Subject: Left hand for our catalogue arms

Hello,

We build light robot arms and sell them from a catalogue to university labs and developers of service robots. They keep asking for something better than a two-jaw gripper. Please design a left five-finger hand with six driven axes. We expect to build 1,000 a year.

It should pick up glassware and tools without marking them. Each fingertip has to press with 10 N and the thumb with 15 N, and the four fingers together must carry a 5 kg bucket by its handle. An empty hand should close within a second. The thumb must come round by at least 65° to face the fingers. When our stop circuit cuts the power, the hand must keep hold of what it has.

Our small arms set the limits: 650 g at most, no more than 240 mm from the wrist face to the longest fingertip, and a palm no wider than 90 mm. Use is indoors and dry, with ordinary dust.

The arm ends in a round spigot, 38 mm in diameter and 6.5 mm high. It has four radial M3 threads at 90°, 3.8 mm from the mounting face. The cable comes up the back of the wrist and ends in a five-pin GX12 plug. It carries 24 V, 2 A at most (48 W), and RS485. The host must be able to set angle, speed and force for each axis.

We are a small-parts machining and assembly shop. We can't wind motors or cut gears this small, and two fitters will build the whole run. They will also do the repairs, so a damaged finger must come off without taking the thumb or the other fingers apart.

We are aiming at a works cost of about 1,800 euros.

Regards,
Purchasing and product management

The designer's answer:

**What 10 N at the longest finger asks**

I put the middle knuckle 137 mm above the wrist face, the middle joint 32 mm further and the tip 48.8 mm beyond that. The hand is then 217.8 mm long. Six axes can't drive every joint separately, so each finger gets one drive for two coupled joints, and the thumb gets two drives for four joints. That makes twelve joints.

With the finger straight, its middle joint curls 0.94° for each degree at the knuckle. The pad lies 70.8 mm from the knuckle and 38.8 mm from the middle joint, so it moves 70.8 + 0.94 × 38.8 = 107 mm per radian. Ten newtons there need 1.07 N m at the knuckle. The bucket asks 49 N / 4 = 12.3 N of each finger.

**A drive that holds when the power goes**

A gearmotor in the knuckle would have to give 1.07 N m inside a finger 16 mm wide. Catalogue gearheads of that size are generally rated for a few tenths of that. Cables from motors in the arm fail too, because the arm offers only a spigot and a plug.

I choose bought linear servo actuators with a lead screw, a position sensor and a force cell. The screw locks itself, so the grip stays without current. They also spare the shop the motors and gears that it can't make, and the cost of developing them.

Two cases are on offer. Four folded ones laid flat take 4 × 24.8 = 99 mm, over the 90 mm palm. On edge they fit across, but their 10 mm stroke spread over 85° leaves a mean crank arm of 6.7 mm, or 1.01 N m at 150 N. The in-line type uses 15.8 mm of its 16 mm stroke and has 100 N at stall, which gives a mean of 1.06 N m, and 1.10 N m with the finger open. As even that has only about 2 % in hand, the folded type would miss. The in-line cases are 10.8 mm wide and stand behind knuckles 19.3 mm apart.

**Keeping the finger's force level**

The rod pushes a crank of 12.1 mm behind the knuckle pin. Its arm is 11.0 mm with the finger open and only 6.6 mm closed. A steel link crosses the first segment and curls the end segment, and its ratio falls from 0.94 to about 0.39. The pad then moves less as the crank weakens:

- open, 1,097 N mm / 107 mm = 10.2 N
- closed, 664 N mm / 64 mm = 10.3 N

A tendon could do the same job, but it stretches and would need setting by the fitters. The grip alone pushes the link with up to 10 N × 38.8 / 3.7 = 105 N. It is cut by laser from hard-rolled 301 strip, 1.52 mm thick and 2.5 mm wide at its waist. An extension spring in each digit pulls it open, which keeps the pins on the flanks that they grip with.

**Joints that two fitters can build**

A ball bearing with a 3 mm bore is at least 6 mm outside. The knuckle base ends 2.8 mm behind the pin's axis, so a bearing's 3 mm radius would break through. Turned bronze bushes of 4 mm fit, and they cost less. The finger joints' pins are 42CrMo4, turned from bar, with a flat head at one end and an M2 screw in the other.

All four fingers share one first segment, so that die fills 4,000 castings a year. It is A380, with its forks milled and its holes reamed. The end segments are cast in three lengths. The knuckle bases are milled from hardened and tempered 42CrMo4, with a foot 3 mm thick under two screws.

**A thumb that carries its own actuator**

Opposing the fingers needs a swing about an upright shaft, then a bend. A bending drive in the palm would have to pass its motion across the swing axis. I put it inside the thumb instead. The case is 10.8 mm wide, and a 0.91 mm strap runs on each side of it. That makes 12.6 mm between two plates 13.2 mm apart. The plates are flat laser-cut 7075-T6, which is cheaper than a milled housing. Moulded covers close over them.

The swing actuator lies across the heel of the palm and turns a milled bracket. The thumb's two drives are the folded type, with 150 N at stall. The swing's shortest arm within its 75° is 5.4 mm, so it has 0.81 N m at stall. A fingertip pushing the thumb's pad sideways asks 10 N × 73 mm = 0.73 N m. The 105 N working force gives only 0.57 N m, so the swing's screw must be proved to hold 0.73 N m / 5.4 mm = 135 N.

**Frame and skins**

The frame is milled from 6061-T6. It is a 3 mm plate with three ribs, 3.6 mm wide, in the gaps between the finger actuators. Each finger actuator's tail pin lies in an open bed, and one laser-cut comb shuts all four. The milled flange has a 38 mm bore, toleranced +0.02/0 and 7 mm deep, and four counterbored radial holes.

The palm and back shells are PC-ABS, injection moulded. At 1,000 pairs a year a mould serves the cost aim better than printing and finishing each shell. For glassware the fingers and thumb have silicone moulded on, and the palm has a bonded NBR pad.

**Sharing 48 W among six drives**

Six stalled actuators would draw 6 × 8 V × 2 A = 96 W. The board converts 24 V to 8 V and holds the sum to 5 A, or 40 W. The digits close together at low current and are then tightened two at a time, while the other screws hold.

Every actuator has its own four-wire lead, and no wire enters a finger. The thumb's lead passes close to the swing axis, goes through a grommet in the frame and is tied to the comb. The GX12 socket sits in the back shell, and its wires are glued down beside it so that lifting the shell doesn't pull on the solder.

**Building it and changing a finger**

Fingers and thumb are built on the bench. The fingers go on to the frame from little to index, followed by the swing drive, comb, board, flange and palm shell. Then come the thumb, its covers and the back shell.

To change a finger, the hand comes off the arm, because one back-shell screw is reached through the wrist. The back shell comes off, the six actuator leads that cross the comb are unplugged, and the thumb lead's tie is cut. Then the comb comes off, the finger's actuator swings up, and two screws free both. The thumb and the other fingers stay on.

**Check against the brief**

- **Axes:** met, six.
- **Length and palm width:** met, 217.8 mm of 240 mm and 81.8 mm of 90 mm.
- **Mass:** to be tested. The 540 g that I aimed at are out of reach: the pieces as drawn come to about 580 g, of which steel instead of aluminium in the knuckle bases takes 4 × 4 = 16 g. The stronger actuators must make do with the 70 g that are left. If the five actuators, now 164 g, gain weight in step with their force, they take 0.4 × 164 = 66 g. That makes 646 g, so the first hand gets weighed with them in it.
- **10 N at the fingertips:** missed as drawn. The middle finger reaches 10.2 N only at stall, before spring and friction. At the 70 N working force it has 7.1 N. The finger actuators need a working force of 98 N plus spring and friction, and still 18 mm/s unloaded, in the same case, which will cost weight and money. The present ones already have the slowest gearing, so it must first be settled with the maker whether such an actuator can be had.
- **15 N at the thumb:** missed as drawn. I estimate 15.2 N at stall with the thumb open, before friction, and about 10.6 N at the 105 N working force. Its bend actuator needs a working force of 148 N plus friction, and 12 mm/s unloaded to run its 10 mm stroke in 0.83 s. It must still fit between the straps, which is also to be settled with the maker.
- **5 kg:** to be tested. With the handle in the crook of the fingers and the load shared evenly, a rod needs at worst 12.3 N × 32 mm / 6.6 mm = 60 N, under its 70 N. The handle must not hang on the pads.
- **Closing time:** to be tested. At unloaded speed a finger takes 15.8 mm / 18 mm/s = 0.88 s, and the thumb's drives take less, but starting, stopping and the springs' pull have to fit into the other 0.12 s.
- **Thumb sweep:** met, 75° against the 65° asked.
- **Grip without power:** to be tested at full grip. The screws lock themselves, but 10 N at the longest fingertip asks a screw to hold about 98 N, close to the actuator's 100 N at stall. The thumb's 15 N ask its bend screw for about 148 N, against 150 N.
- **Spigot and plug:** met in size, with a bore 7 mm deep for the 6.5 mm spigot and the radial holes 3.8 mm up. The fit and the wiring stay open until the buyer gives the spigot's tolerance and the plug's pin assignment.
- **Supply:** to be tested. The 40 W are 1.7 A at 24 V before the converter's loss, but they depend on the controller holding the sum to 5 A. Two of the stronger actuators could draw 2 × 1.4 × 2 A = 5.6 A at stall, so it may have to tighten them one at a time.
- **Host control:** to be tested. The RS485 link, position sensors and force cells are there, but the controller's software is still to be written.
- **Unmarked glassware:** to be tested. The tips, sleeves and palm pad are soft, but the thumb's covers and the painted metal near the joints are hard.
- **Indoor use:** met for dry rooms. The joints are open and greased, so their wear in dust is to be tested.
- **Finger change:** met.
- **Two fitters:** not shown. Each has to build 500 hands a year, about two per working day, so the assembly of the first hands must be timed.
- **Cost:** not costed. Bought actuators, the shared first segment, flat plates, bushes and moulded shells serve it, but quotes, first of all for the six actuators, must be added up against the 1,800 euros before release.

Three weak spots remain:

- The whole 5 kg on one straight fingertip would put 49 N × 107 / 11 = 480 N on an actuator that stalls at 100 N. The controller's software must therefore tell the host once a force cell passes the working force, and the buyer has still to be asked whether the host can then have the arm set the bucket down. That comes too late for a sudden slip and fails when the power is cut, so the manual must also forbid anyone to stand or reach under the bucket. The screws must also be proved to hold 12.3 N × 107 / 11 = 120 N, in case the handle slips on to the pads.
- The frame gives by an estimated 1.1 mm with all four fingers stalled. Actuators with 98 / 70 = 1.4 times the force make that about 1.5 mm, if their stall force rises in step. The outer actuators' cases are drawn only 0.35 mm clear of the back shell, so it must be checked that they don't rub on it. Unless they are shown to move toward it by less than that, the frame needs deeper ribs.
- A stall against an object on the first segment puts an estimated 256 MPa into the knuckle base's foot, and the stronger actuators would raise it to about 1.4 × 256 = 358 MPa. In 7075-T6 the 256 MPa alone would be half the yield but about the fatigue limit for a load that comes and goes. In the 42CrMo4 even 358 MPa is only 40 % of the yield, which is about 900 MPa, but the foot still needs an endurance test.

The model that follows doesn't have the stronger actuators yet. The hand isn't released without them, the overload watch and the manual's warning.

design.py (build123d, millimetres) builds the pieces and their assembly, and ends with product, the parts list, where each made piece names the folder of its shop programs. Its other words: bodies: what moves as one, the first standing still; joins: how the copies of a body hold; joints: a tree, each at 0 in the pose drawn; loops: pins that close a linkage; springs: their two ends; order: each copy with the way it comes from, and how far; show: about six seconds of the product at work; stands: false if it is held, hung or bolted down; mounted: what a wall, door or bench holds; carries: the load of its use; yearly: how many are made in a year; spec: the ratings, loads, sizes and flows of such a product; drives: what moves each axis; tools: tool points with their payload; harnesses: wires and cables with their ends, holds and runs, cut to length; tolerances: datums, sizes and fits that matter, by piece. Part 1 of 3:

FILE: design.py
"""Left five-finger hand: twelve joints, moved by six linear servo actuators.

+z runs from the flange to the fingertips, +x out of the back of the hand, +y to the thumb side.
Each digit's link has its own frame: origin on its pivot, +z along it, +x to its back, y along the pin.
"""
import math
from functools import cache
from types import SimpleNamespace

from build123d import *


# ---------------------------------------------------------------- pose and axes
# knuckle y, knuckle z, fan toward the thumb, length of the end segment, bend as drawn
FINGERS = {"index": (29, 136.5, 2, 46, 43.7), "middle": (9.7, 137, 0, 48.8, 42.8),
           "ring": (-9.6, 137, -3, 46, 0), "little": (-28.9, 136, -6, 38.5, 0)}
KNUCKLE_RANGE, SWING_RANGE, BEND_RANGE = 85, 75, 35
SWING_X, SWING_Y, THUMB_Z = -16.5, 20.5, 60
THUMB_OFFSET, THUMB_RISE, THUMB_KINK, THUMB_BEND = 11.5, 39.5, 12.5, 12.5

# Pins of the linkages, (x, z) on the link that carries them
MIDDLE_JOINT = (-2.5, 32)
# The cranks use up the actuators' strokes, whose ends are the hard stops: a finger's at -1 and 86 degrees.
# A finger's middle joint slows as its crank loses leverage, so that the force at the pad stays level from open to closed.
FINGER_CRANK, FINGER_ANCHOR, FINGER_LUG, FINGER_TAIL = (10.8, -5.5), (-5.6, -0.5), (5, -2.9), (8.4, -81.3)
HOOK_PIN, HOOK_FLANK, HOOK_HOLE = (7.2, -1.3), 7.4, 12.6  # carries the finger's spring; pressed into a blind hole from +y
THUMB_MIDDLE_JOINT, THUMB_END_JOINT, THUMB_CHEEK_PIN, THUMB_SPACER = (0, 56), (0, 25.5), (-6.2, 4), (-11.8, 49.5)
THUMB_TAIL, THUMB_ANCHOR = (5, 4.8), (9, 3)  # on the bracket, in the open first segment's frame
THUMB_CRANK, THUMB_NOSE_PIN, THUMB_LUG = (6.8, -4.5), (-2.5, 52.7), (5.4, -2)
# The swing's stroke ends at -76.5 and 7.4 degrees, with its rod still clear of the bracket's hub.
SWING_CRANK, SWING_TAIL, SWING_Z = (6.2, 4.2), (7.7, -51), 59  # (x, y) from the swing axis

# ---------------------------------------------------------------- pins, bushes and screws
PIN, PIN_PLAY, BUSH, LINK_PIN = 3, 0.03, 4, 2  # a joint pin runs in its bush with this play, greased
TIGHT, FREE_FIT = 0.02, 0.03  # reamers under and over size: the first grips a dowel, and is a push fit on a joint pin
# A bush is pressed in up to its collar. Its ends take the side thrust, between the milled faces of a fork
# The end play is more than the 0.1 by which the bush's length and the fork's width can stray together.
BUSH_TIGHT, BUSH_PROUD, COLLAR, END_PLAY, LEAD_IN = 0.03, 0.5, 5, 0.12, 0.3
FORK_CORNER, CHEEK_BUSH = 1.6, 5
HEAD = 4.5  # countersunk head of ISO 10642 M2
PIN_HEAD, PIN_HEAD_HEIGHT, HEAD_SEAT = 4, 0.5, 4.2  # of a joint pin, and of the ultra-low-head M2 screw in its other end
DRAFT = 1.5
SHUT_OFF = 3  # lean of a moulded window's edge, along which cavity and core shut on each other
KNUCKLE_HALF, MIDDLE_HALF, CHEEK_HALF, TIP_HALF = 7.7, 5.5, 10.6, 6.9  # from a pin's middle to its heads
ROOT_WIDTH, ROOT_BACK, TONGUE_WIDTH, SIDE_PLAY, CAST_PLAY = 7, 11.3, 6, 0.1, 0.2
LINK_SHEET, LINK_SLOT, PLATE_SHEET, STRAP_SHEET, COMB_SHEET = 1.52, 1.9, 1.52, 0.91, 1.21
LUG_SLOT, THUMB_LUG_SLOT = 2.5, 3  # take the link and, on its +y side, the spring's hook
LUG_SLOT_Y, THUMB_LUG_SLOT_Y = ((width - LINK_SLOT) / 2 for width in (LUG_SLOT, THUMB_LUG_SLOT))
# In each digit a spring pulls the lug pin toward the root. It opens the digit harder than its weight can close it, so that every
# pin stays on the flank that it grips with. tension: wound in, N; reach and y: of the hooks, at the root and at the lug;
# leg: the side of x that their legs lie on
FINGER_SPRING = SimpleNamespace(wire=0.45, outside=3.6, coils=27, tension=1.3, reach=(2.1, 13.5), y=(1.65, 1.15), leg=1)  # pulls 2.5 to 6 N
THUMB_SPRING = SimpleNamespace(wire=0.8, outside=4.8, coils=17, tension=7.5, reach=(3.1, 8.9), y=(2.05, 1.45), leg=-1)  # pulls 14 to 23 N
HOOK_BORE = 2.1  # the hooks are reduced to the pins' size, and bend at 41 and 39 % of the wire's strength when the digits are closed
STRAP_Y, PLATE_Y, COVER_SEAT = 5.6, 6.6, 9.3  # inner faces of the thumb's straps and plates, and the screw seats in its covers
PLATE_OUT = PLATE_Y + PLATE_SHEET
PLATE_POST, POST = (-3.2, 9), 4.5
COVER_PEG, COVER_CORNER, TIP_KEY, TIP_KEY_HOLE = (-1.8, 30), (-14.7, 51.7), (0, 12), 4.5
BASE_SLOT, THUMB_END_SLOT = [(-3.3, -9), (-2.4, 4)], [(8, 5), (0.5, -4)]  # floors of the links' slots
PIN_TAPPED, PIN_DRILLED = 4.6, 5.8
RUBBER_KEY = 1.6  # cross holes in an end segment, through which its cover joins up with itself
# Each fork that is milled from the palm side: its pin, the width of what runs in it, and its pocket's end along z and x
MIDDLE_FORK = (MIDDLE_JOINT, TONGUE_WIDTH, -4.3, 3.8)
THUMB_FORKS = [((0, 0), 2 * PLATE_OUT, 7.2, 3.3), (THUMB_END_JOINT, ROOT_WIDTH, -3.9, 2.7)]
KNUCKLE_FORK, KNUCKLE_FORK_TOP, KNUCKLE_FORK_CORNER = (-4.8, 6.6), 10.2, 2.4  # milled from the root end
SEAM_SCREWS, SEAM_SEAT = [(13.2, 6), (13, 48.8)], 4.6  # along the back of the thumb's covers
COVER_CREASE = [(-3.2, 5), (-0.4, 19), (-2.2, 42), (-8, 46.8)]

# ---------------------------------------------------------------- actuators, from the tail pin along the rod
ROD, CASE_WIDTH, EYE_WIDTH, EYE_SLOT, TAIL_RADIUS = 5, 10.8, 3, 3.2, 2.75
EYE_REACH, SWING_EYE_REACH = 5.3, 3  # from an eye's cross hole to its rod
# The in-line case is the catalogue's 67.2 long one, with 6 more for the longer stroke
INLINE_CLOSED, INLINE_STROKE, FOLDED_CLOSED, FOLDED_STROKE = 70.4, 16, 43, 10
ROD_GUIDED, ROD_TAPPED, STUD, RELIEF = 7, 3, 2.7, 1.1
CRANK_FLANK, CRANK_HOLE = 7, 7.3  # from the eye to the ends of the crank pin's seat, in a finger and in the thumb
KNOCK_OUT = 1.5  # the hole for a punch behind the thumb's crank pin
CRANK_STEPS = [(LINK_PIN + 0.2, CHEEK_HALF - CRANK_HOLE), (LINK_PIN - TIGHT, CHEEK_HALF + CRANK_HOLE), (KNOCK_OUT, 2 * CHEEK_HALF + 1)]
INLINE_OUTLET, FOLDED_OUTLET = (5.6, 11.2), (14, 11.2)

# ---------------------------------------------------------------- wrist and frame
FLANGE_DEPTH, FLANGE_WIDTH, FLANGE_HEIGHT, FLANGE_TOP = 49.3, 55.3, 7.5, 11
WRIST_BORE, WRIST_BAND, WRIST_BORE_DEPTH, WRIST_HOLE_Z = 38, 0.02, 7, 3.8
SOCKET_Z, SOCKET_SEAT, SOCKET_THREAD, SOCKET_PINS = 26, 21, 12, 2.8  # panel hole and pin circle of a GX12 socket
# Two flats in the hole key the socket. The nut's seat stands clear of the shell's curve, with 22 across free for a socket wrench
SOCKET_FLATS, SOCKET_PLAY, SOCKET_WALL, DISH_WALL, NUT_SEAT, LOCK_WASHER = 11, 0.1, 3, 2, 17, 0.5
BAR_FRONT, FRAME_FRONT, APRON_BACK, RIB_BACK, LEG_BACK, BEAM_BACK = -5.9, -3, 1.1, 4, 7, FINGER_TAIL[0] + PIN / 2
RIB_WIDTH, RIB_FEET, RIB_TOP, RIB_FILLET = 3.6, (78.6, 56, 56), 114, 1.7  # the first rib begins above the grommet
SEAT_DEPTH, BASE_SEAT, BASE_BACK, BASE_THREAD, BASE_HOLE = 1, -2.9, 0.1, 2, 2.2
CASE_FLOOR, CASE_POCKET = -0.8, (-4.5, 4.5, 13, 47.5, 2.5)  # where a finger's actuator rocks into the frame, from its tail pin
FOOT_TOP, FOOT_X, FOOT_SCREW_Y, FOOT_DOWEL_Y = 16, 2, 13.5, 7
PALM_TAB, BACK_TAB, TAB_HEIGHT, TAB_SUNK = (-15, 0), (12.5, 8.5), 5.5, 2.7  # the back one stands beside the wrench's way
BASE_SCREWS, COMB_SCREWS = (-16.5, -23), [(-12.9, 55.3), (2.2, 55.3), (17.3, 55.3)]
YOKE_WIDTH, YOKE_LUG, BRACKET_HEIGHT, BRACKET_WIDTH = 8.4, 3, 9, 11
YOKE_BACK, YOKE_WEB, FORK_FOOT = 4, 1.9, TAIL_RADIUS + 0.25
YOKE_SCREWS, FORK_SCREWS, FORK_WIDTH, FORK_HEIGHT = (-2.3, 2.3), (0, 7.5), 5.6, 8
BOARD_THICK, BOARD_Z = 1.2, 33.7
BOARD_SIDE = [(20, -17.5, 2.3), (20, 9.6, 1), (22.4, 12, 2.3), (22.4, 17.5, 2.3)]  # corners and their radii
BOARD_HOLES = [(way * u, v) for way in (-1, 1) for u, v in ((17.2, -14.7), (19.6, 14))]
PORTS = ["swing", "little", "ring", "middle", "bend", "index"]  # the actuators' sockets J2 to J7, along y
PORT_PITCH, PORT_ROW, INLET = 5.6, 12.3, (-8.5, -11.5)
PORT_Y = {name: (k - 2.5) * PORT_PITCH for k, name in enumerate(PORTS)}
PALM_POSTS, LEAD_HOLE, LEAD_TIE = [(-16.4, 101), (18.7, 101)], (18.2, 72.5), (16.4, 60.6)
SHELL_SCREWS = [(37.4, 121.5), (-37.4, 120.5), (35.8, 76), (-35.8, 79.5)]
SHELL_SCREW_SEAT, SHELL_COUNTERBORE, SHELL_BOSS = 5, 3.7, 5.5  # room round the head of ISO 4762 M1.6

# ---------------------------------------------------------------- skins
# Rows: z, x of the palm side, x of the back, half width, fullness of the palm side and of the back (2 is an ellipse);
# on the palm also the depth of the valleys between the knuckle mounds.
PALM = [(7.5, -24.9, 24.9, 27.9, 2, 2, 0), (13, -25.2, 25.6, 28.5, 2, 2, 0), (19, -24.5, 25.6, 28.5, 2, 2.1, 0),
        (25, -22.5, 24, 27.7, 2, 2.1, 0), (33, -18, 20.8, 26.7, 2.1, 2.2, 0), (40, -15, 19.6, 26.6, 2.2, 2.4, 0),
        (44, -15.4, 19.2, 28.2, 2.4, 2.6, 0), (48, -17.2, 19, 32.3, 3, 2.8, 0), (53, -18.8, 19, 36.2, 3.8, 2.9, 0),
        (60, -19, 19, 38.2, 4, 3.35, 0), (76, -18.8, 19, 39.5, 3.8, 3.7, 0), (85, -15, 19, 40, 3.8, 3.85, 0),
        (94, -10.8, 19, 40.3, 3.8, 4, 0), (110, -10.5, 19, 40.8, 3.8, 4.2, 0), (122, -10.5, 19, 40.9, 3.8, 5.2, 0.3),
        (129, -10, 18.7, 40.3, 3.8, 5.3, 1.2), (134, -9.5, 17.7, 38.8, 3.8, 5.2, 1.5), (138, -9, 16, 37, 3.8, 5.2, 1.5)]
FIRST = [(-10, -7.3, 13.8, 7.4, 3, 4.2), (-5, -7.3, 13.4, 7.8, 3, 4), (1, -7.3, 11.5, 8, 3, 2.9), (8, -7.3, 10.9, 7.8, 2.8, 2.4),
         (17, -6.8, 10.3, 7.4, 2.7, 2.2), (26, -6.3, 9.3, 7, 2.8, 2.3), (32, -6.7, 8.4, 6.6, 3.2, 2.5),
         (37, -6.7, 7.6, 6.3, 3.2, 2.5)]
END = [(0.5, -4.6, 10, 6.2, 2.6, 2.4), (6, -4.4, 10, 6.2, 2.5, 2.3), (13, -3.5, 8.9, 6, 2.4, 2.3),
       (21, -3.1, 6.9, 5.7, 2.4, 2.3), (26, -4.6, 5.4, 5.6, 2.3, 2.3), (32, -7.4, 3.4, 5.6, 2.2, 2.4),
       (39, -8.9, 1, 5.3, 2.2, 2.5), (44.3, -8.9, -0.8, 4.8, 2.2, 2.4)]
END_LENGTH, END_ROOT, END_DOME = 48.8, 6, 4.5  # shorter fingers are this one, drawn in above its root
THUMB_FIRST = [(-6.5, -6, 11.8, 9.9, 3.6, 3.8), (0, -9.2, 14.3, 10.3, 3.2, 3.8), (7, -11.8, 15.2, 10.5, 2.4, 3.6),
               (18, -15.9, 15.3, 10.5, 2.6, 3.4), (31, -16.5, 15.2, 10.6, 2.4, 3.4), (42, -16.1, 14.9, 10.7, 3, 3.6),
               (52, -15, 14.2, 10.7, 4.6, 3.8), (62, -13, 12.8, 10.5, 4.6, 3.8)]
THUMB_MIDDLE = [(-11, -11.3, 12, 10.7, 5, 5), (0, -11.3, 12, 10.7, 5, 3.6), (5, -11.3, 11.9, 10.6, 4.8, 3.2),
                (11, -10.3, 11.4, 9.5, 3.4, 2.9), (18, -8, 10.6, 8.5, 2.8, 3.1), (24, -6.3, 9.65, 7.8, 2.8, 3.6),
                (31, -5.5, 8.8, 7.3, 2.8, 3.8)]
THUMB_END = [(-1, -5.6, 9.2, 7.3, 2.5, 3.4), (4, -6.8, 8.7, 7.4, 2.3, 3.5), (9, -7.4, 8.1, 7.3, 2.2, 3.6),
             (14, -7.1, 7.3, 7, 2.2, 3.6), (19, -5.5, 6.1, 6.2, 2.2, 3.4)]
THUMB_DOME, THUMB_NAIL, CHEEK_FLAT = 5.5, [(8.4, 0.5, 0.3), (7, 12, 20), (2.2, 30, 1)], 10.5
SLEEVE, TIP_RUBBER, PAD, COVER_WALL = 0.8, 1.2, 1, 1.2
SHELL_WALLS, LIP_HEIGHT = (2.4, 1.7, 2), 1.2  # palm side, back and edges
PAD_EDGE, RECESS_FLOOR, RECESS_Y, RECESS_TOP = -5.4, -5, 15.5, 95.5
RECESS_FLARE, RECESS_LEAN, RECESS_BAND = 11.5, 2.3, 3.8  # the recess's wall leans out, so that the bent thumb clears its rim at both stops of the swing
HEEL_FACET, HEEL_SLOPE = (-19, -25), 32  # the flat on the heel's edge, under the little finger
POCKET_FLOOR, CRANK_FLOOR, POCKET_BACK, POCKET_HALF = -8.4, -9.3, 15.1, 8.5
SCALLOP_X = 3  # the depth at which the back shell's scalloped edge has its listed sizes


# ---------------------------------------------------------------- plane linkages
def turned(p, angle, about=(0, 0)):
    """p of a link that is bent by angle and has its pivot at about."""
    c, s = math.cos(math.radians(angle)), math.sin(math.radians(angle))
    return about[0] + p[0] * c - p[1] * s, about[1] + p[0] * s + p[1] * c


def heading(a, b):
    return math.degrees(math.atan2(b[1] - a[1], b[0] - a[0]))


def coupled(anchor, joint, lug, bend):
    """Crossed four-bar: how far the outer joint bends when the inner one bends by bend."""
    link, arm = math.dist(anchor, turned(lug, 0, joint)), math.hypot(*lug)
    anchor = turned(anchor, -bend)
    span = math.dist(anchor, joint)
    opening = math.degrees(math.acos((span ** 2 + arm ** 2 - link ** 2) / (2 * span * arm)))
    return (heading(joint, anchor) + math.copysign(opening, lug[0]) - heading((0, 0), lug) + 180) % 360 - 180


def pivot(p, bend=0.0):
    return Pos(p[0], 0, p[1]) * Rot(0, -bend, 0)


def aimed(a, b):
    """The frame of a link or an actuator that runs from a toward b."""
    return pivot(a, heading(a, b) - 90)


def across(p, y=0.0, way=1):
    """A frame on the pin at p, with its z along way * y."""
    return Pos(p[0], y, p[1]) * Rot(-90 * way, 0, 0)


def through(x, y, z, way=1):
    """A frame with its z along way * x."""
    return Pos(x, y, z) * Rot(0, 90 * way, 0)


KNUCKLES = {name: Pos(0, y, z) * Rot(-fan, 0, 0) for name, (y, z, fan, _, _) in FINGERS.items()}
KNUCKLE_PLAN = [Location((y, z), -fan) for y, z, fan, _, _ in FINGERS.values()]
FINGER_LINK = math.dist(FINGER_ANCHOR, turned(FINGER_LUG, 0, MIDDLE_JOINT))
THUMB_STRAP = math.dist(THUMB_ANCHOR, turned(THUMB_CHEEK_PIN, THUMB_KINK, THUMB_MIDDLE_JOINT))
THUMB_LINK = math.dist(THUMB_NOSE_PIN, turned(turned(THUMB_LUG, 0, THUMB_END_JOINT), THUMB_KINK, THUMB_MIDDLE_JOINT))
BRACKET_PIVOT = (THUMB_OFFSET, THUMB_Z - SWING_Z)
BRACKET_TAIL, BRACKET_ANCHOR = (turned(p, THUMB_RISE - 90, BRACKET_PIVOT) for p in (THUMB_TAIL, THUMB_ANCHOR))
FORK_X, FORK_Y = SWING_X + SWING_TAIL[0], SWING_Y + SWING_TAIL[1]
SEAT_X = FRAME_FRONT + SEAT_DEPTH
YOKE_HEIGHT = BRACKET_HEIGHT + 2 * (SIDE_PLAY + YOKE_LUG) + END_PLAY
SWING_COLLAR_SEAT, THUMB_COLLAR = BRACKET_HEIGHT / 2 + SIDE_PLAY - BUSH_PROUD, PLATE_Y - (BRACKET_WIDTH + END_PLAY) / 2
BRACKET_CRANK, BRACKET_SLOTS = turned(SWING_CRANK, 180), (-2.8, BRACKET_TAIL[0] - TAIL_RADIUS - 0.3)
EYE_FLOOR, PIN_FLOOR = FINGER_TAIL[0] - TAIL_RADIUS - 0.35, BEAM_BACK - PIN - 0.02
FRAME_HOLES = {2.7: [(FORK_Y, SWING_Z + z) for z in FORK_SCREWS], 2.2: PALM_POSTS, 6: [LEAD_HOLE]}
FRAME_THREADS = [(u, BOARD_Z + v) for u, v in BOARD_HOLES] + COMB_SCREWS + [(SWING_Y, SWING_Z + z) for z in YOKE_SCREWS]


# ---------------------------------------------------------------- outlines and lofts
def grown(circles, by):
    return [(x, y, r + by) for x, y, r in circles]


def belt(circles, grow=0.0):
    """The face inside arcs and tangents that run anticlockwise round circles (x, y, r); r < 0 is a hollow."""
    circles = grown(circles, grow)
    following = circles[1:] + circles[:1]
    normals = [heading(a, b) - math.degrees(math.acos((a[2] - b[2]) / math.dist(a[:2], b[:2])))
               for a, b in zip(circles, following)]
    edges = []
    for a, b, enter, leave in zip(circles, following, normals[-1:] + normals, normals):
        sweep = (leave - enter) % 360 - (360 if a[2] < 0 else 0)
        if a[2]:
            edges.append(Edge.make_three_point_arc(*(turned((a[2], 0), enter + sweep * t, a) for t in (0, 0.5, 1))))
        edges.append(Edge.make_line(turned((a[2], 0), leave, a), turned((b[2], 0), leave, b)))
    return Face(Wire(edges))


def rounded(*corners):
    """The circles of an anticlockwise polygon with corners (x, y, radius)."""
    circles = []
    for before, corner, after in zip(corners[-1:] + corners, corners, corners[1:] + corners[:1]):
        turn = (heading(corner, after) - heading(before, corner) + 180) % 360 - 180
        r = math.copysign(corner[2], turn)
        centre = turned((0, r / math.cos(math.radians(turn / 2))), heading(before, corner) + turn / 2, corner)
        circles.append((*centre, r))
    return circles


def both_sides(corners):
    """The circles of a symmetric polygon, from the corners up its right side."""
    return rounded(*corners, *((-x, y, r) for x, y, r in reversed(corners)))


def window(x0, x1, y0, y1, r):
    return rounded((x0, y0, r), (x1, y0, r), (x1, y1, r), (x0, y1, r))


def ruled(plane, *rings):
    """A solid with straight sides through rings (height above the plane, face)."""
    return Solid.make_loft([plane.offset(h) * face.outer_wire() for h, face in rings], ruled=True)


def drafted(circles, half, hollow=False):
    """A side profile, drawn out to both sides of y = 0 with the draft of a die that parts there."""
    lean = half * math.tan(math.radians(DRAFT)) * (1 if hollow else -1)
    return ruled(Plane.XZ, (-half, belt(circles, lean)), (0, belt(circles)), (half, belt(circles, lean)))


def tapered(circles, x0, x1, angle=DRAFT):
    """An outline (y, z) at x0 that widens by angle toward x1."""
    return ruled(Plane.YZ, (x0, belt(circles)), (x1, belt(circles, abs(x1 - x0) * math.tan(math.radians(angle)))))


def domed(rows, depth):
    """The rows, closed by a dome beyond the last."""
    z, x0, x1, half, *fullness = rows[-1]
    mid, steps = (x0 + x1) / 2, [turned((1, 0), angle) for angle in (25, 45, 65, 82)]
    return rows + [(z + depth * s, mid + (x0 - mid) * c, mid + (x1 - mid) * c, half * c, *fullness) for c, s in steps]


def inset(rows, palm, back=None, side=None):
    """The rows of the surface that lies a wall's thickness further in."""
    walls, inner = (palm, -(back or palm), -(side or palm)), []
    for before, row, after in zip(rows[:1] + rows, rows, rows[1:] + rows[-1:]):
        slopes = [(after[i] - before[i]) / (after[0] - before[0]) for i in (1, 2, 3)]
        inner.append((row[0], *(v + w * math.hypot(1, s) for v, w, s in zip(row[1:4], walls, slopes)), *row[4:]))
    return inner


def evened(rows, count):
    """count rows at even steps, on curves through the given ones that never overshoot."""
    steps = [math.hypot(b[0] - a[0], max(abs(b[i] - a[i]) for i in (1, 2, 3))) for a, b in zip(rows, rows[1:])]
    rates = [[(v - u) / h for u, v in zip(a, b)] for a, b, h in zip(rows, rows[1:], steps)]
    between = [[2 * p * q / (p + q) if p * q > 0 else 0 for p, q in zip(a, b)] for a, b in zip(rates, rates[1:])]
    slopes = [rates[0], *between, rates[-1]]
    for i in range(count):
        s, k = i * sum(steps) / (count - 1), 0
        while k < len(steps) - 1 and s > steps[k]:
            s, k = s - steps[k], k + 1
        t, h = s / steps[k], steps[k]
        yield [(1 - t) ** 2 * ((1 + 2 * t) * a + t * h * p) + t * t * ((3 - 2 * t) * b + (t - 1) * h * q)
               for a, b, p, q in zip(rows[k], rows[k + 1], slopes[k], slopes[k + 1])]


def section(row, count):
    """The closed curve of one row. The palm's rows are widest at x = 0, where its shells part."""
    z, x0, x1, half, palm, back, *valley = row
    mid, points = 0 if valley else (x0 + x1) / 2, []
    for k in range(count):
        c, s = turned((1, 0), 135 + 360 * k / count)
        n, depth = (back, x1 - mid) if c > 0 else (palm, mid - x0)
        size = (abs(c) ** n + abs(s) ** n) ** (-1 / n)
        x, y = mid + depth * c * size, half * s * size
        if valley and c > 0:
            x -= valley[0] * (c * size) ** 6 * math.cos(math.pi * y / (FINGERS["middle"][0] - FINGERS["ring"][0])) ** 2
        points.append((x, y, z))
    return Wire([Edge.make_spline(points, periodic=True, parameters=list(range(count + 1)))])


def skin(rows, sections=14, points=24):
    return Solid.make_loft([section(row, points) for row in evened(rows, sections)])


def post(place, d, height, angle=1.0):
    """A boss or a cored hole of diameter d that widens by angle along z."""
    return place * Solid.make_cone(d / 2, d / 2 + height * math.tan(math.radians(angle)), height)


def bore(place, d, depth, point=False):
    """A hole from the place along its -z; a blind one ends in the drill's point."""
    tip = [(0, 0, -depth - (0.3 * d if point else 0))]
    half = Face(Wire.make_polygon([(0, 0, 0), (d / 2, 0, 0), (d / 2, 0, -depth)] + tip))
    return place * Solid.revolve(half, 360, Axis.Z)


def press_seat(place, d, depth):
    """The reamed seat of a bush or a dowel, from the place along its -z, with a lead-in."""
    r = d / 2
    half = [(0, 0, 1), (r + LEAD_IN + 1, 0, 1), (r, 0, -LEAD_IN), (r, 0, -depth - 0.5), (0, 0, -depth - 0.5)]
    return place * Solid.revolve(Face(Wire.make_polygon(half)), 360, Axis.Z)


def saw_cut(a, b, width=LINK_SLOT):
    """A link's slot, to the left of its floor from a to b."""
    return aimed(a, b) * Solid.make_box(10, width, math.dist(a, b), Plane((-10, -LINK_SLOT / 2, 0)))


def pin_seat(p, half):
    """The reamed hole of a joint pin, spot-faced on both sides for heads that end at half."""
    floor = half - PIN_HEAD_HEIGHT
    side = [(0, 0, half + 1.5), (HEAD_SEAT / 2, 0, half + 1.5), (HEAD_SEAT / 2, 0, floor), ((PIN - TIGHT) / 2, 0, floor)]
    outline = side + [(r, 0, -z) for r, _, z in reversed(side)]
    return across(p) * Solid.revolve(Face(Wire.make_polygon(outline)), 360, Axis.Z)


def fork_half(width):
    """Half the milled width of the fork round a tongue of that width."""
    return (width + END_PLAY) / 2 + BUSH_PROUD


def fork_corners(p, width, reach, floor):
    """Two corners of the floor of the pocket that sizes a cast fork to its bush."""
    z0, z1 = sorted((p[1] + reach, p[1] - math.copysign(18, reach)))
    return (p[0] + floor, -fork_half(width), z0), (p[0] + floor, fork_half(width), z1)


def fork_pocket(*fork):
    (x, y0, z0), (_, y1, z1) = fork_corners(*fork)
    return Solid.extrude(Plane.YZ.offset(x) * belt(window(y0, y1, z0, z1, FORK_CORNER)), (-20, 0, 0))


# ---------------------------------------------------------------- fingers
def slot_ring(z, x0, x1, half, r=0.6):
    return z, belt(window(x0, x1, -half, half, r))


@cache
def first_outside():
    """The first segment with its sleeve on, before it is cored."""
    x, z = MIDDLE_JOINT
    profile = [(0, 0, 7.6), (*FINGER_CRANK, 2.3), (ROOT_BACK + 2.5, -1.5, -2.5), (11, z + 0.7, 1), (x + 5.15, z + 1.1, -1.3),
               (x, z, 3.9), (x - 3.6, z - 4, -1.2), (-8, z - 8, 1), (-8, 4, 1)]
    return skin(FIRST) & drafted(profile, 9)


def first_cores():
    """What the two slides take out: the fork at the knuckle with the tunnel for link and spring, and the fork at the middle joint."""
    root, top = ROOT_WIDTH / 2 + CAST_PLAY, TONGUE_WIDTH / 2 + CAST_PLAY
    fork = ruled(Plane.XY, slot_ring(-20, -16, 16, root + 0.4), slot_ring(8, -16, 16, root))
    reach = belt(rounded((-15, -19, 0), (15, -19, 0), (15, -1.5, 0), (8.2, -1.5, 0.5), (7.6, 7, 0), (-15, 7, 0)))
    tunnel = ruled(Plane.XY, slot_ring(-2, -5.9, 9.5, root + 0.11, 1.6), slot_ring(6, -5.7, 8.5, root, 1.6),
                   slot_ring(11.5, -5, 7.9, root - 0.08, 1.6), slot_ring(24.5, -3.9, 6.2, root - 0.25, 1.4))
    ears = ruled(Plane.XY, slot_ring(24, -16, 16, top - 0.05), slot_ring(52, -16, 16, top + 0.35))
    mouth = belt(rounded((-15, 27, 0), (-4.2, 27, 0.5), (-4, 24.5, 0), (6, 24.5, 0), (6.4, 51, 0), (-15, 51, 0)))
    return [(fork & ruled(Plane.XZ, (-5, reach), (5, reach))) + tunnel, ears & ruled(Plane.XZ, (-5, mouth), (5, mouth))]


@cache
def sleeve_room():
    """All that lies outside the sleeve's bed: a band round the segment, less the oval on its back."""
    band = drafted(rounded((-10, 8.3, 1), (-4.6, 8, 4), (1.5, 4.2, 8), (13, 2.4, 1), (13, 32.9, 1), (5.2, 31.2, 4),
                           (0, 27, 6), (-10, 24.6, 1)), 9, hollow=True)
    oval = tapered(rounded((-7.1, 7.6, 4.2), (7.1, 7.6, 4.2), (5.5, 30.2, 4), (-5.5, 30.2, 4)), 1, 13, -DRAFT)
    return band - oval - skin(inset(FIRST, SLEEVE))


def first_casting():
    with BuildPart() as part:
        add(first_outside())
        add([sleeve_room(), *first_cores()], mode=Mode.SUBTRACT)
    return part.part


def make_first_segment():
    half = fork_half(ROOT_WIDTH)
    with BuildPart() as part:
        add(first_casting())
        extrude(Pos(0, 0, KNUCKLE_FORK_TOP) * belt(window(*KNUCKLE_FORK, -half, half, KNUCKLE_FORK_CORNER)), -25, mode=Mode.SUBTRACT)
        add(fork_pocket(*MIDDLE_FORK), mode=Mode.SUBTRACT)
        add([pin_seat((0, 0), KNUCKLE_HALF), pin_seat(MIDDLE_JOINT, MIDDLE_HALF)], mode=Mode.SUBTRACT)
        # The crank pin's hole goes through, so that the pin can be driven out
        add(press_seat(across(FINGER_CRANK, CRANK_FLANK), LINK_PIN - TIGHT, 2 * CRANK_FLANK), mode=Mode.SUBTRACT)
        hook = across(HOOK_PIN, HOOK_FLANK)
        add([press_seat(hook, LINK_PIN - TIGHT, 1), bore(hook, LINK_PIN - TIGHT, HOOK_HOLE, point=True)], mode=Mode.SUBTRACT)
    return part.part


def make_finger_sleeve():
    with BuildPart() as part:
        add(skin(FIRST))
        add(sleeve_room(), mode=Mode.INTERSECT)
    return part.part


def drawn_in(z, length):
    """Where the height z of the longest end segment lies on one of this length."""
    share = (length - END_DOME - END_ROOT) / (END_LENGTH - END_DOME - END_ROOT)
    return min(z, END_ROOT + (z - END_ROOT) * share)


def end_rows(length):
    return [(drawn_in(z, length), *sizes) for z, *sizes in END]


@cache
def end_skin(length):
    return skin(domed(end_rows(length), END_DOME), 36)


def end_pocket(length):
    """The hollow in the end segment's palm side, which the rubber fills."""
    z0, z1 = 10, drawn_in(38, length)
    floor = Plane((6, 0, z0), x_dir=(0, 1, 0), z_dir=(z1 - z0, 0, 8.5))
    return Solid.make_loft([floor * belt(window(-1.8, 1.8, 0, math.hypot(z1 - z0, 8.5), 1.2)).outer_wire(),
                            Plane.YZ.offset(-25) * belt(window(-2.9, 2.9, z0 - 1, z1 + 1, 2.2)).outer_wire()], ruled=True)


def end_slot():
    """The link's slot; its floor steps up behind the bush, for the link's eye."""
    rings = slot_ring(-20, -12, 14, LUG_SLOT / 2 + 0.3, 0.3), slot_ring(-0.2, -11, 13, LUG_SLOT / 2 - 0.05, 0.3)
    step = belt(rounded((-13, -1.6, 0), (2, -1.6, 0), (3.2, 0, 0), (-13, 0, 0)))
    return ruled(Plane((0, LUG_SLOT_Y, 0)), *rings) - ruled(Plane.XZ, (-3, step), (3, step))


def key_places(length):
    """One key holds the root of the cover's flap, the other its cap."""
    return [(-0.2, 11.8), (-3.6, drawn_in(34, length))]


def rubber_keys(length):
    return [bore(across(p, 8), RUBBER_KEY, 16) for p in key_places(length)]


@cache
def tip_room(length):
    """All that lies outside the tip cover's bed."""
    edge = [(-14, 5.5, 1), (1.8, 7.8, 3.5), (-0.6, 23, 5), (3.2, 30.4, 2), (12, 31.5, 1), (12, 60, 1), (-14, 60, 1)]
    cover = drafted(rounded(*((x, drawn_in(z, length), r) for x, z, r in edge)), 8, hollow=True)
    return cover - skin(domed(inset(end_rows(length), TIP_RUBBER), END_DOME - TIP_RUBBER), 36)


@cache
def end_outside(length):
    """The end segment with its cover on: the tongue runs between the first segment's ears."""
    clear = [(-13, 5.6, 1), (-3.2, 5.2, 1), (0, 0, -4.2), (5.1, 2.6, 0.9), (13, 2.7, 1), (13, 60, 1), (-13, 60, 1)]
    tongue = [(0, 0, 3.6), (*FINGER_LUG, 2.3), (2.4, -0.2, 5.3), (6.4, 5, 1), (-1.5, 5, 1)]
    crease = drafted(window(6, 12, 4.4, 5.6, 0.5), 8, hollow=True) - skin(inset(end_rows(length), 0.5))
    return (end_skin(length) & drafted(clear, 8)) - crease + drafted(tongue, TONGUE_WIDTH / 2)


def end_casting(length):
    with BuildPart() as part:
        add(end_outside(length))
        add(tip_room(length), mode=Mode.SUBTRACT)
        add([end_pocket(length), end_slot()], mode=Mode.SUBTRACT)
    return part.part


def end_segment(length):
    with BuildPart() as part:
        add(end_casting(length))
        add(press_seat(across((0, 0), TONGUE_WIDTH / 2), BUSH, TONGUE_WIDTH), mode=Mode.SUBTRACT)
        add(press_seat(across(FINGER_LUG, -TONGUE_WIDTH / 2, -1), LINK_PIN - TIGHT, TONGUE_WIDTH), mode=Mode.SUBTRACT)
        add(rubber_keys(length), mode=Mode.SUBTRACT)
    return part.part


def tip_cover(length):
    with BuildPart() as part:
        add(tip_room(length))
        add([end_pocket(length), *rubber_keys(length)])
        add(end_skin(length), mode=Mode.INTERSECT)
    return part.part


def make_end_segment():
    return end_segment(FINGERS["index"][3])


def make_long_end_segment():
    return end_segment(FINGERS["middle"][3])


def make_short_end_segment():
    return end_segment(FINGERS["little"][3])


def make_tip_cover():
    return tip_cover(FINGERS["index"][3])


def make_long_tip_cover():
    return tip_cover(FINGERS["middle"][3])


def make_short_tip_cover():
    return tip_cover(FINGERS["little"][3])


def make_knuckle_base():
    """Carries the knuckle's bush and the link's anchor; its foot is screwed into a groove of the frame from the back."""
    profile = [(-0.5, 0, 3.3), (*FINGER_ANCHOR, 2.3), (BASE_SEAT - 3, -9, -3), (BASE_SEAT, -26.5, 0), (BASE_BACK, -26.5, 0),
               (BASE_BACK + 5, -8.5, -5)]
    with BuildPart() as part:
        extrude(Plane.XZ * belt(profile), ROOT_WIDTH / 2, both=True)
        add(saw_cut(*BASE_SLOT), mode=Mode.SUBTRACT)
        # Steel gives less than aluminium, so the link pin's hole is reamed only half as far under size
        for p, d in (((0, 0), BUSH), (FINGER_ANCHOR, LINK_PIN - TIGHT / 2)):
            add(press_seat(across(p, ROOT_WIDTH / 2), d, ROOT_WIDTH), mode=Mode.SUBTRACT)
        with Locations(*(through(BASE_BACK, 0, z) for z in BASE_SCREWS)):
            CounterSinkHole(BASE_HOLE / 2, HEAD / 2, 5, 90)
    return part.part


def flat_link(profile, sheet, holes):
    with BuildPart() as part:
        extrude(Plane.XZ * belt(profile), sheet / 2, both=True)
        add([bore(across(p, sheet), d, 2 * sheet) for p, d in holes], mode=Mode.SUBTRACT)
    return part.part


def dog_bone(length, r0, r1, half):
    return [(0, 0, r0), (half + 3, r0 + 2, -3), (half + 3, length - r1 - 2, -3), (0, length, r1),
            (-half - 3, length - r1 - 2, -3), (-half - 3, r0 + 2, -3)]


def make_finger_link():
    """Runs from the knuckle base to the end segment."""
    profile = [(0, 0, 2.2), (20.75, 17, -20), (4.25, FINGER_LINK - 4.2, -3), (0, FINGER_LINK, 2.2),
               (-4.25, FINGER_LINK - 4.2, -3), (18.25, 17, 20), (-2.7, 3.5, -2)]
    return flat_link(profile, LINK_SHEET, [((0, z), LINK_PIN + FREE_FIT) for z in (0, FINGER_LINK)])


def eye_outline(reach):
    return [(0, 2.2), (1.5, 2.2), (2.2, 1), (2.2, RELIEF - reach), (1.15, RELIEF - reach), (1.15, -reach),
            (1.5, -reach), (1.5, 0.3 - reach - STUD), (1.2, -reach - STUD), (0, -reach - STUD)]


def rod_eye(reach):
    """Screws into an actuator's rod, is set to the nearest half turn and locked."""
    with BuildPart() as part:
        add(turned_part(eye_outline(reach)))
        with Locations(*((0, way * (EYE_WIDTH / 2 + 1), 0) for way in (-1, 1))):
            Box(6, 2, 2 * reach - RELIEF, mode=Mode.SUBTRACT)
        add(bore(across((0, 0), 2), LINK_PIN + FREE_FIT, 4), mode=Mode.SUBTRACT)
    return part.part


def make_rod_eye():
    return rod_eye(EYE_REACH)


def make_swing_rod_eye():
    return rod_eye(SWING_EYE_REACH)


# ---------------------------------------------------------------- pins and bushes
def turned_part(outline):
    with BuildPart() as part:
        revolve(Face(Wire.make_polygon([(r, 0, z) for r, z in outline])), Axis.Z)
    return part.part


def pin_outline(half):
    r, seat = (PIN - PIN_PLAY) / 2, half - PIN_HEAD_HEIGHT
    return [(0, half), (PIN_HEAD / 2, half), (PIN_HEAD / 2, seat), (r, seat),
            (r, 0.15 - seat), (r - 0.1, -seat), (1.1, -seat), (1, 0.1 - seat), (0, 0.1 - seat)]


def joint_pin(half):
    """A barrel pin, with its flat head at z = half; an M2 screw tightens on its other end."""
    with BuildPart() as part:
        add(turned_part(pin_outline(half)))
        end = Pos(0, 0, part.part.bounding_box().min.Z) * Rot(180, 0, 0)
        add(bore(end, 2, PIN_TAPPED), mode=Mode.SUBTRACT)
        add(bore(end, 1.6, PIN_DRILLED, point=True), mode=Mode.SUBTRACT)
    return part.part


def make_knuckle_pin():
    return joint_pin(KNUCKLE_HALF)


def make_middle_pin():
    return joint_pin(MIDDLE_HALF)


def make_cheek_pin():
    return joint_pin(CHEEK_HALF)


def make_thumb_end_pin():
    return joint_pin(TIP_HALF)


def pillar(d, half):
    """Tapped M2 at both ends."""
    with BuildPart() as part:
        Cylinder(d / 2, 2 * half)
        chamfer(part.edges().filter_by(GeomType.CIRCLE), 0.15)
        for end in (Pos(0, 0, half), Rot(180, 0, 0) * Pos(0, 0, half)):
            add(bore(end, 2, PIN_TAPPED), mode=Mode.SUBTRACT)
            add(bore(end, 1.6, PIN_DRILLED, point=True), mode=Mode.SUBTRACT)
    return part.part


def make_thumb_shaft():
    """The thumb's base pivot, and the tie of its covers. It passes through them, so that its screws tighten on steel."""
    return pillar(PIN - PIN_PLAY, COVER_SEAT)


def make_plate_post():
    """Clamps the thumb's two plates into one frame, against the swing's side load."""
    return pillar(POST, PLATE_Y)


def bush(length, collar=BUSH_PROUD, hole=PIN):
    """Bronze, with its collar at +z. Its bore is sized again after pressing; here it is reamed once."""
    with BuildPart() as part:
        Cylinder((BUSH + BUSH_TIGHT) / 2, length)
        chamfer(part.edges().sort_by(Axis.Z)[0], 0.2)
        with Locations((0, 0, (length - collar) / 2)):
            Cylinder(COLLAR / 2, collar)
        Hole(hole / 2)
    return part.part


def make_knuckle_bush():
    return bush(ROOT_WIDTH + 2 * BUSH_PROUD)


def make_middle_bush():
    return bush(TONGUE_WIDTH + 2 * BUSH_PROUD)


def make_cheek_bush():
    """The bearing of the thumb's middle joint, one in each plate."""
    return bush(CHEEK_BUSH)


def make_thumb_bush():
    return bush(BRACKET_WIDTH + 2 * THUMB_COLLAR, THUMB_COLLAR)


def make_swing_bush():
    return bush(BRACKET_HEIGHT + 2 * SIDE_PLAY, hole=PIN + FREE_FIT)


# ---------------------------------------------------------------- thumb
def make_swing_yoke():
    """Holds the swing shaft, with its origin on that shaft; its back lies in a groove of the frame."""
    back, r = SEAT_X - SWING_X, YOKE_WIDTH / 2
    with BuildPart() as part:
        extrude(belt([(0, 0, r), (back, -r, 0), (back, r, 0)]), YOKE_HEIGHT / 2, both=True)
        Box(2 * (back - YOKE_BACK), 10, YOKE_HEIGHT - 2 * YOKE_LUG, mode=Mode.SUBTRACT)
        add(press_seat(Pos(0, 0, YOKE_HEIGHT / 2), PIN - TIGHT, YOKE_HEIGHT), mode=Mode.SUBTRACT)
        with Locations(*(through(back - YOKE_BACK, 0, z, -1) for z in YOKE_SCREWS)):
            CounterBoreHole(1.1, 2, YOKE_BACK - YOKE_WEB)
    return part.part


def make_tail_fork():
    """Holds the swing actuator's tail, with its origin on the tail pin."""
    back, r = SEAT_X - FORK_X, FORK_WIDTH / 2
    with BuildPart() as part:
        extrude(belt([(0, 0, r), (back, -r, 0), (back, r, 0)]), FORK_HEIGHT / 2, both=True)
        extrude(belt(window(FORK_FOOT, back, -r, r, 0)), FORK_SCREWS[1] + 2.5)
        Box(2 * FORK_FOOT, 10, EYE_SLOT, mode=Mode.SUBTRACT)
        add(press_seat(Pos(0, 0, -FORK_HEIGHT / 2) * Rot(180, 0, 0), PIN - TIGHT, FORK_HEIGHT), mode=Mode.SUBTRACT)
        add([bore(through(back, 0, z), 2.5, back - FORK_FOOT) for z in FORK_SCREWS], mode=Mode.SUBTRACT)
    return part.part


def make_swing_bracket():
    """Turns in the yoke. The nose (+x) carries the thumb, and the crank behind the hub takes the swing actuator's eye."""
    half, top = BRACKET_WIDTH / 2, BRACKET_HEIGHT / 2
    plan = [(*BRACKET_CRANK, 2), (0.5, -7.5, -3), (7.5, -half, 0), (26, -half, 0), (26, half, 0), (7.5, half, 0), (0, 0, 3.55),
            (-5.1, -0.75, -1.6)]
    side = [(-10, -top, 0), (12, -top - 3, -3), (*BRACKET_ANCHOR, 2.3), (*BRACKET_TAIL, 2.9), (14, top - 3, 3), (-10, top, 0)]
    with BuildPart() as part:
        extrude(belt(plan), 10, both=True)
        extrude(Plane.XZ * belt(side), 10, both=True, mode=Mode.INTERSECT)
        with Locations((BRACKET_SLOTS[1], 0, 0)):
            Box(10, EYE_SLOT, 20, align=(Align.MIN, Align.CENTER, Align.CENTER), mode=Mode.SUBTRACT)
        with Locations((BRACKET_SLOTS[0], 0, 0)):
            Box(10, 20, EYE_SLOT, align=(Align.MAX, Align.CENTER, Align.CENTER), mode=Mode.SUBTRACT)
        add(bore(Pos(0, 0, top), COLLAR + 0.5, top - SWING_COLLAR_SEAT), mode=Mode.SUBTRACT)
        add(press_seat(Pos(0, 0, SWING_COLLAR_SEAT), BUSH, BRACKET_HEIGHT), mode=Mode.SUBTRACT)
        add(press_seat(Pos(*BRACKET_CRANK, top), LINK_PIN - TIGHT, BRACKET_HEIGHT), mode=Mode.SUBTRACT)
        for p, d in ((BRACKET_PIVOT, BUSH), (BRACKET_ANCHOR, LINK_PIN + FREE_FIT)):
            add(press_seat(across(p, -half, -1), d, BRACKET_WIDTH), mode=Mode.SUBTRACT)
        add(pin_seat(BRACKET_TAIL, MIDDLE_HALF), mode=Mode.SUBTRACT)
    return part.part


def thumb_plate_blank():
    profile = [(0, 0, 3.3), (*THUMB_MIDDLE_JOINT, 3.2), (*THUMB_NOSE_PIN, 2.4), (-3.5, 40, 3.5), (*PLATE_POST, 3)]
    return flat_link(profile, PLATE_SHEET, [((0, 0), PIN - TIGHT), (COVER_PEG, 4)])


def thumb_plate(way):
    """One side of the thumb's first segment. Its bush and screw enter from the side way * y, the nose pin from the other."""
    outside = way * PLATE_SHEET / 2
    with BuildPart() as part:
        add(thumb_plate_blank())
        add(press_seat(across(THUMB_MIDDLE_JOINT, outside, way), BUSH, PLATE_SHEET), mode=Mode.SUBTRACT)
        add(press_seat(across(THUMB_NOSE_PIN, -outside, -way), LINK_PIN - TIGHT, PLATE_SHEET), mode=Mode.SUBTRACT)
        with Locations(across(PLATE_POST, outside, way)):
            CounterSinkHole(1.1, HEAD / 2, 2, 90)
    return part.part


def make_inner_thumb_plate():
    return thumb_plate(1)


def make_outer_thumb_plate():
    return thumb_plate(-1)


def make_thumb_strap():
    """Runs from the bracket to the middle segment, one on each side of the actuator."""
    return flat_link(dog_bone(THUMB_STRAP, 2.2, 2.6, 1.5), STRAP_SHEET, [((0, 0), LINK_PIN + FREE_FIT), ((0, THUMB_STRAP), PIN)])


def make_thumb_link():
    """Runs from the plates to the end segment, cranked between the middle segment's two pins."""
    profile = [(0, 0, 2.1), (2.2, 3.6, -1.85), (3, THUMB_LINK - 4.5, -2), (0, THUMB_LINK, 2.1),
               (-3.6, THUMB_LINK - 4.5, -2), (-3.3, 2.9, -1.9)]
    return flat_link(profile, LINK_SHEET, [((0, z), LINK_PIN + FREE_FIT) for z in (0, THUMB_LINK)])

@cache
def cover_outside(way):
    """One thumb cover, solid: the half on the side way * y, with its screw seats and the crease along its flank."""
    seats = [post(across(p, way * COVER_SEAT, way), 4.3, 3, 3) for p in ((0, 0), THUMB_SPACER)]
    if way < 0:
        notches = [[(x, z, 1.45), (x + 4, z, 1.45)] for x, z in SEAM_SCREWS]
        seats += [ruled(Plane.XZ, (SEAM_SEAT, belt(notch)), (11, belt(notch, 0.2))) for notch in notches]
    line = Wire.make_polygon(COVER_CREASE, close=False)
    strip = Face(line.fillet_2d(12, line.vertices().sort_by(Axis.Y)[1:-1]).offset_2d(0.4))
    crease = Solid.extrude(Plane.XZ * strip, (0, 12 * way, 0)) - skin(inset(THUMB_FIRST, 0.3), 20, 32)
    return (skin(THUMB_FIRST, 20, 32) & Solid.make_box(60, 20, 90, Plane((-30, min(0, 20 * way), -15)))) - seats - crease


def cover_hollow(way):
    """What the core takes out of it: the room, and the openings for the bracket and the middle segment."""
    z = THUMB_MIDDLE_JOINT[1]
    front = [(0, z, 10.6), (2.05, z, 10.2), (13, z + 1.2, -0.7), (25, z + 1, 1), (25, 75, 1), (-25, 75, 1),
             (-25, z - 3.2, 1), (-11.3, z - 3.2, -1)]
    rear = [(-25, -12, 1), (25, -12, 1), (25, 15, 1), (5, 4, -8), (0.6, 0, -5.2), (-9.6, 6.2, 1.5), (-25, 3, 1)]
    plane, lean = Plane.XZ, math.tan(math.radians(SHUT_OFF))
    openings = [ruled(plane, *((-way * y, belt(edge, (CHEEK_FLAT - y) * lean)) for y in (-1, 12))) for edge in (front, rear)]
    bosses = [post(across(p, way * (PLATE_OUT + 0.15), way), 6.2, 4) for p in ((0, 0), THUMB_SPACER)]
    foot = across(COVER_PEG, way * (PLATE_Y + 0.3), way)
    peg = post(foot, 3.75, 4) - post(foot, 1.85, 4, -1)
    # A rib leads the grip's load from the front corner to the spacer
    strut = [(*THUMB_SPACER, 0.6), (*COVER_CORNER, 0.6)]
    rib = ruled(plane, (0, belt(strut)), (-11 * way, belt(strut, 0.2)))
    bosses += [post(across(p, 0, way), 3.1 if way > 0 else 3.5, 10) for p in SEAM_SCREWS]
    if way < 0:
        bosses += [post(across(p, 1 - SEAM_SEAT, way), 5, 7, 3) for p in SEAM_SCREWS]
    holes = [post(across(p, way * (COVER_SEAT + 0.5), -way), PIN + 0.1, COVER_SEAT + 1, 0.5) for p in ((0, 0), THUMB_SPACER)]
    holes += [post(across(p, way * (SEAM_SEAT + 0.3), -way), 1.1 if way > 0 else 1.5, SEAM_SEAT + 1, 0.5) for p in SEAM_SCREWS]
    rows = inset(THUMB_FIRST, COVER_WALL)
    return [skin(rows, 20, 32) - bosses - rib - peg, *openings, *holes]


def thumb_cover(way):
    with BuildPart() as part:
        add(cover_outside(way))
        for hollow in cover_hollow(way):
            add(hollow, mode=Mode.SUBTRACT)
    return part.part


def make_inner_thumb_cover():
    return thumb_cover(1)


def make_outer_thumb_cover():
    return thumb_cover(-1)


@cache
def thumb_middle_outside():
    z = THUMB_END_JOINT[1]
    profile = [(0, 0, 10), (2, -0.5, 9.8), (12.5, 6, 1), (12.5, z - 2.8, 1), (4.9, z + 0.7, -0.9), (0, z, 4), (-4.9, z - 1.2, -0.9),
               (-9, z - 4, 1), (-9.3, 13.5, 1), (-7.9, 8, -0.9), (*THUMB_CHEEK_PIN, 3.2), (-6.7, 2, 2.6), (-7.6, -1.8, -1),
               (-7.7, -4.6, 1.1)]
    return skin(THUMB_MIDDLE, 14, 32) & drafted(profile, CHEEK_FLAT)


def thumb_middle_cores():
    """What the two slides take out: the room between the cheeks with the link's tunnel, and the fork at the end joint."""
    wide, slot = PLATE_OUT + END_PLAY, ROOT_WIDTH / 2 + CAST_PLAY
    cheeks = ruled(Plane.XY, slot_ring(-25, -18, 18, wide + 0.4), slot_ring(8, -18, 18, wide))
    reach = belt(rounded((-17, -24, 0), (17, -24, 0), (17, -6.8, 0), (3.7, -6.8, 2.4), (3.4, 7.2, 2), (-17, 7.2, 0)))
    tunnel = ruled(Plane.XY, slot_ring(-9, -6, 10.3, slot + 0.3, 1), slot_ring(7, -5.6, 9.3, slot + 0.1, 1),
                   slot_ring(19, -3, 8.1, slot - 0.1, 1))
    ears = ruled(Plane.XY, slot_ring(18, -18, 18, slot - 0.05), slot_ring(45, -18, 18, slot + 0.3))
    mouth = belt(rounded((-15, 22.5, 0), (-4.2, 22.5, 0.5), (-3.6, 19, 0), (8.15, 19, 0), (8.45, 44, 0), (-15, 44, 0)))
    spring_way = ruled(Plane.XY, (-9, belt(window(2.3, 9.9, -1.7, 4.9, 2.6))), (19, belt(window(2.8, 8.6, -1.2, 4.3, 2.6))))
    return [(cheeks & ruled(Plane.XZ, (-9, reach), (9, reach))) + tunnel + spring_way, ears & ruled(Plane.XZ, (-5, mouth), (5, mouth))]


@cache
def thumb_sleeve_room():
    edge = rounded((-14, 11, 1), (-3, 10.6, 8), (4, 8.6, 6), (15, 14, 1), (15, 19.4, 1), (4.6, 22.8, 1.5), (1.5, 20.6, 3),
                   (-14, 20.6, 1))
    return drafted(edge, 11, hollow=True) - skin(inset(THUMB_MIDDLE, SLEEVE), 14, 32)


def thumb_middle_casting():
    with BuildPart() as part:
        add(thumb_middle_outside())
        add([thumb_sleeve_room(), *thumb_middle_cores()], mode=Mode.SUBTRACT)
    return part.part


def make_thumb_middle_segment():
    with BuildPart() as part:
        add(thumb_middle_casting())
        add([fork_pocket(*fork) for fork in THUMB_FORKS], mode=Mode.SUBTRACT)
        add([pin_seat((0, 0), CHEEK_HALF), pin_seat(THUMB_CHEEK_PIN, CHEEK_HALF), pin_seat(THUMB_END_JOINT, TIP_HALF)],
            mode=Mode.SUBTRACT)
        # The crank pin is led in through the outer cheek, and is driven out through a smaller hole in the inner one
        for d, depth in CRANK_STEPS:
            add(bore(across(THUMB_CRANK, -CHEEK_HALF, -1), d, depth, point=True), mode=Mode.SUBTRACT)
    return part.part


def make_thumb_sleeve():
    with BuildPart() as part:
        add(thumb_middle_outside())
        add(thumb_sleeve_room(), mode=Mode.INTERSECT)
    return part.part


def thumb_end_blank():
    with BuildPart() as part:
        extrude(Plane.XZ * belt([(0, 0, 3.6), (*THUMB_LUG, 2.2), (0.6, 17.5, 3), (-0.5, 9, 4)]), ROOT_WIDTH / 2, both=True)
    return part.part


def make_thumb_end_segment():
    """A tongue with a blade, which the tip's rubber is keyed to through a hole."""
    with BuildPart() as part:
        add(thumb_end_blank())
        add(saw_cut(*THUMB_END_SLOT, THUMB_LUG_SLOT), mode=Mode.SUBTRACT)
        add(press_seat(across((0, 0), ROOT_WIDTH / 2), BUSH, ROOT_WIDTH), mode=Mode.SUBTRACT)
        add(press_seat(across(THUMB_LUG, -ROOT_WIDTH / 2, -1), LINK_PIN - TIGHT, ROOT_WIDTH), mode=Mode.SUBTRACT)
        add(bore(across(TIP_KEY, 4), TIP_KEY_HOLE, 8), mode=Mode.SUBTRACT)
    return part.part


@cache
def thumb_tip_outside():
    """The tip clears the ears of the end joint, and its back is flat from root to tip, like a nail."""
    nail = rounded((0, 0.5, 0), *THUMB_NAIL, (-12, 30, 1))[1:]
    clear = [(-12, 3, 1), (-5.1, 2, 0.9), (0, 0, -4.3), (5.2, 1.3, 0.9), *nail]
    return skin(domed(THUMB_END, THUMB_DOME), 24) & drafted(clear, 9)


def make_thumb_tip_cover():
    with BuildPart() as part:
        add(thumb_tip_outside())
        add(make_thumb_end_segment(), mode=Mode.SUBTRACT)
    return part.part


# ---------------------------------------------------------------- shells and pad
@cache
def palm_skin(*walls):
    """The palm and wrist, or the surface that lies walls further in, which runs on past both ends."""
    rows = PALM
    if walls:
        first, *middle, last = inset(PALM, *walls)
        rows = [(first[0] - walls[0] / 2, *first[1:]), *middle, (last[0] + walls[0] / 4, *last[1:])]
    facet = Pos(*HEEL_FACET) * Rot(0, 0, HEEL_SLOPE) * slab(-10, walls[0] if walls else 0, 40, 100)
    return skin(rows, 44, 56) - facet


def slab(x0, x1, z0=-10.0, z1=150.0):
    return Solid.make_box(x1 - x0, 120, z1 - z0, Plane((x0, -60, z0)))


def shell_half(way):
    """The skin on the side way * x; its end at the flange has draft."""
    side = Face(Wire.make_polygon([(0, -60, FLANGE_HEIGHT + 0.05), (40 * way, -60, FLANGE_HEIGHT + 0.45), (40 * way, -60, 150), (0, -60, 150)]))
    return palm_skin() & Solid.extrude(side, (0, 120, 0))


def finger_pockets(floor, lean=DRAFT):
    """The notches that the finger roots turn in; their floors and sides open toward the palm. The outer walls sweep up round the roots."""
    plan = belt(rounded((-16, -POCKET_HALF - 0.4, 0), (POCKET_BACK, -POCKET_HALF, 3), (POCKET_BACK, POCKET_HALF, 3),
                        (-16, POCKET_HALF + 0.4, 0)))
    pocket = Pos(0, 0, floor) * Rot(0, -lean, 0) * Solid.extrude(plan, (0, 0, 20))
    sweep_up = belt(rounded((-16, -9.4, 0), (7.5, -7.4, 8), (12.5, 12, 0), (-16, 12, 0)))
    outer = ruled(Plane.XZ, (-10, sweep_up), (10, sweep_up))
    edges = {"index": pocket + Pos(0, 10, 0) * outer, "little": pocket + Pos(0, -10, 0) * outer}
    return [place * edges.get(name, pocket) for name, place in KNUCKLES.items()]


def thumb_recess(wall=0.0):
    edge = rounded((RECESS_Y, 50.3, 4), (60, 50.3, 4), (60, RECESS_TOP, 4), (RECESS_Y - RECESS_LEAN, RECESS_TOP, 17))
    flare = 22.5 * math.tan(math.radians(RECESS_FLARE))
    return ruled(Plane.YZ, (RECESS_FLOOR - 25, belt(edge, wall - 0.4 + flare)), (RECESS_FLOOR - 2.5 + wall / 2, belt(edge, wall - 0.4)),
                 (RECESS_FLOOR - 0.7 + wall * 0.9, belt(edge, wall * 0.7 - 1.2)), (RECESS_FLOOR + wall, belt(edge, wall / 3 - 3)))


def pad_outline():
    side, top = RECESS_Y - RECESS_BAND, RECESS_TOP + 1.3
    return rounded((-50, 49.5, 2), (side, 49.5, 2), (side - RECESS_LEAN, top, 20), (50, top, 2), (50, 124.4, 2), (0, 126.6, 200), (-50, 123, 2))


def pad_field():
    return tapered(pad_outline(), PAD_EDGE, -24, 1)
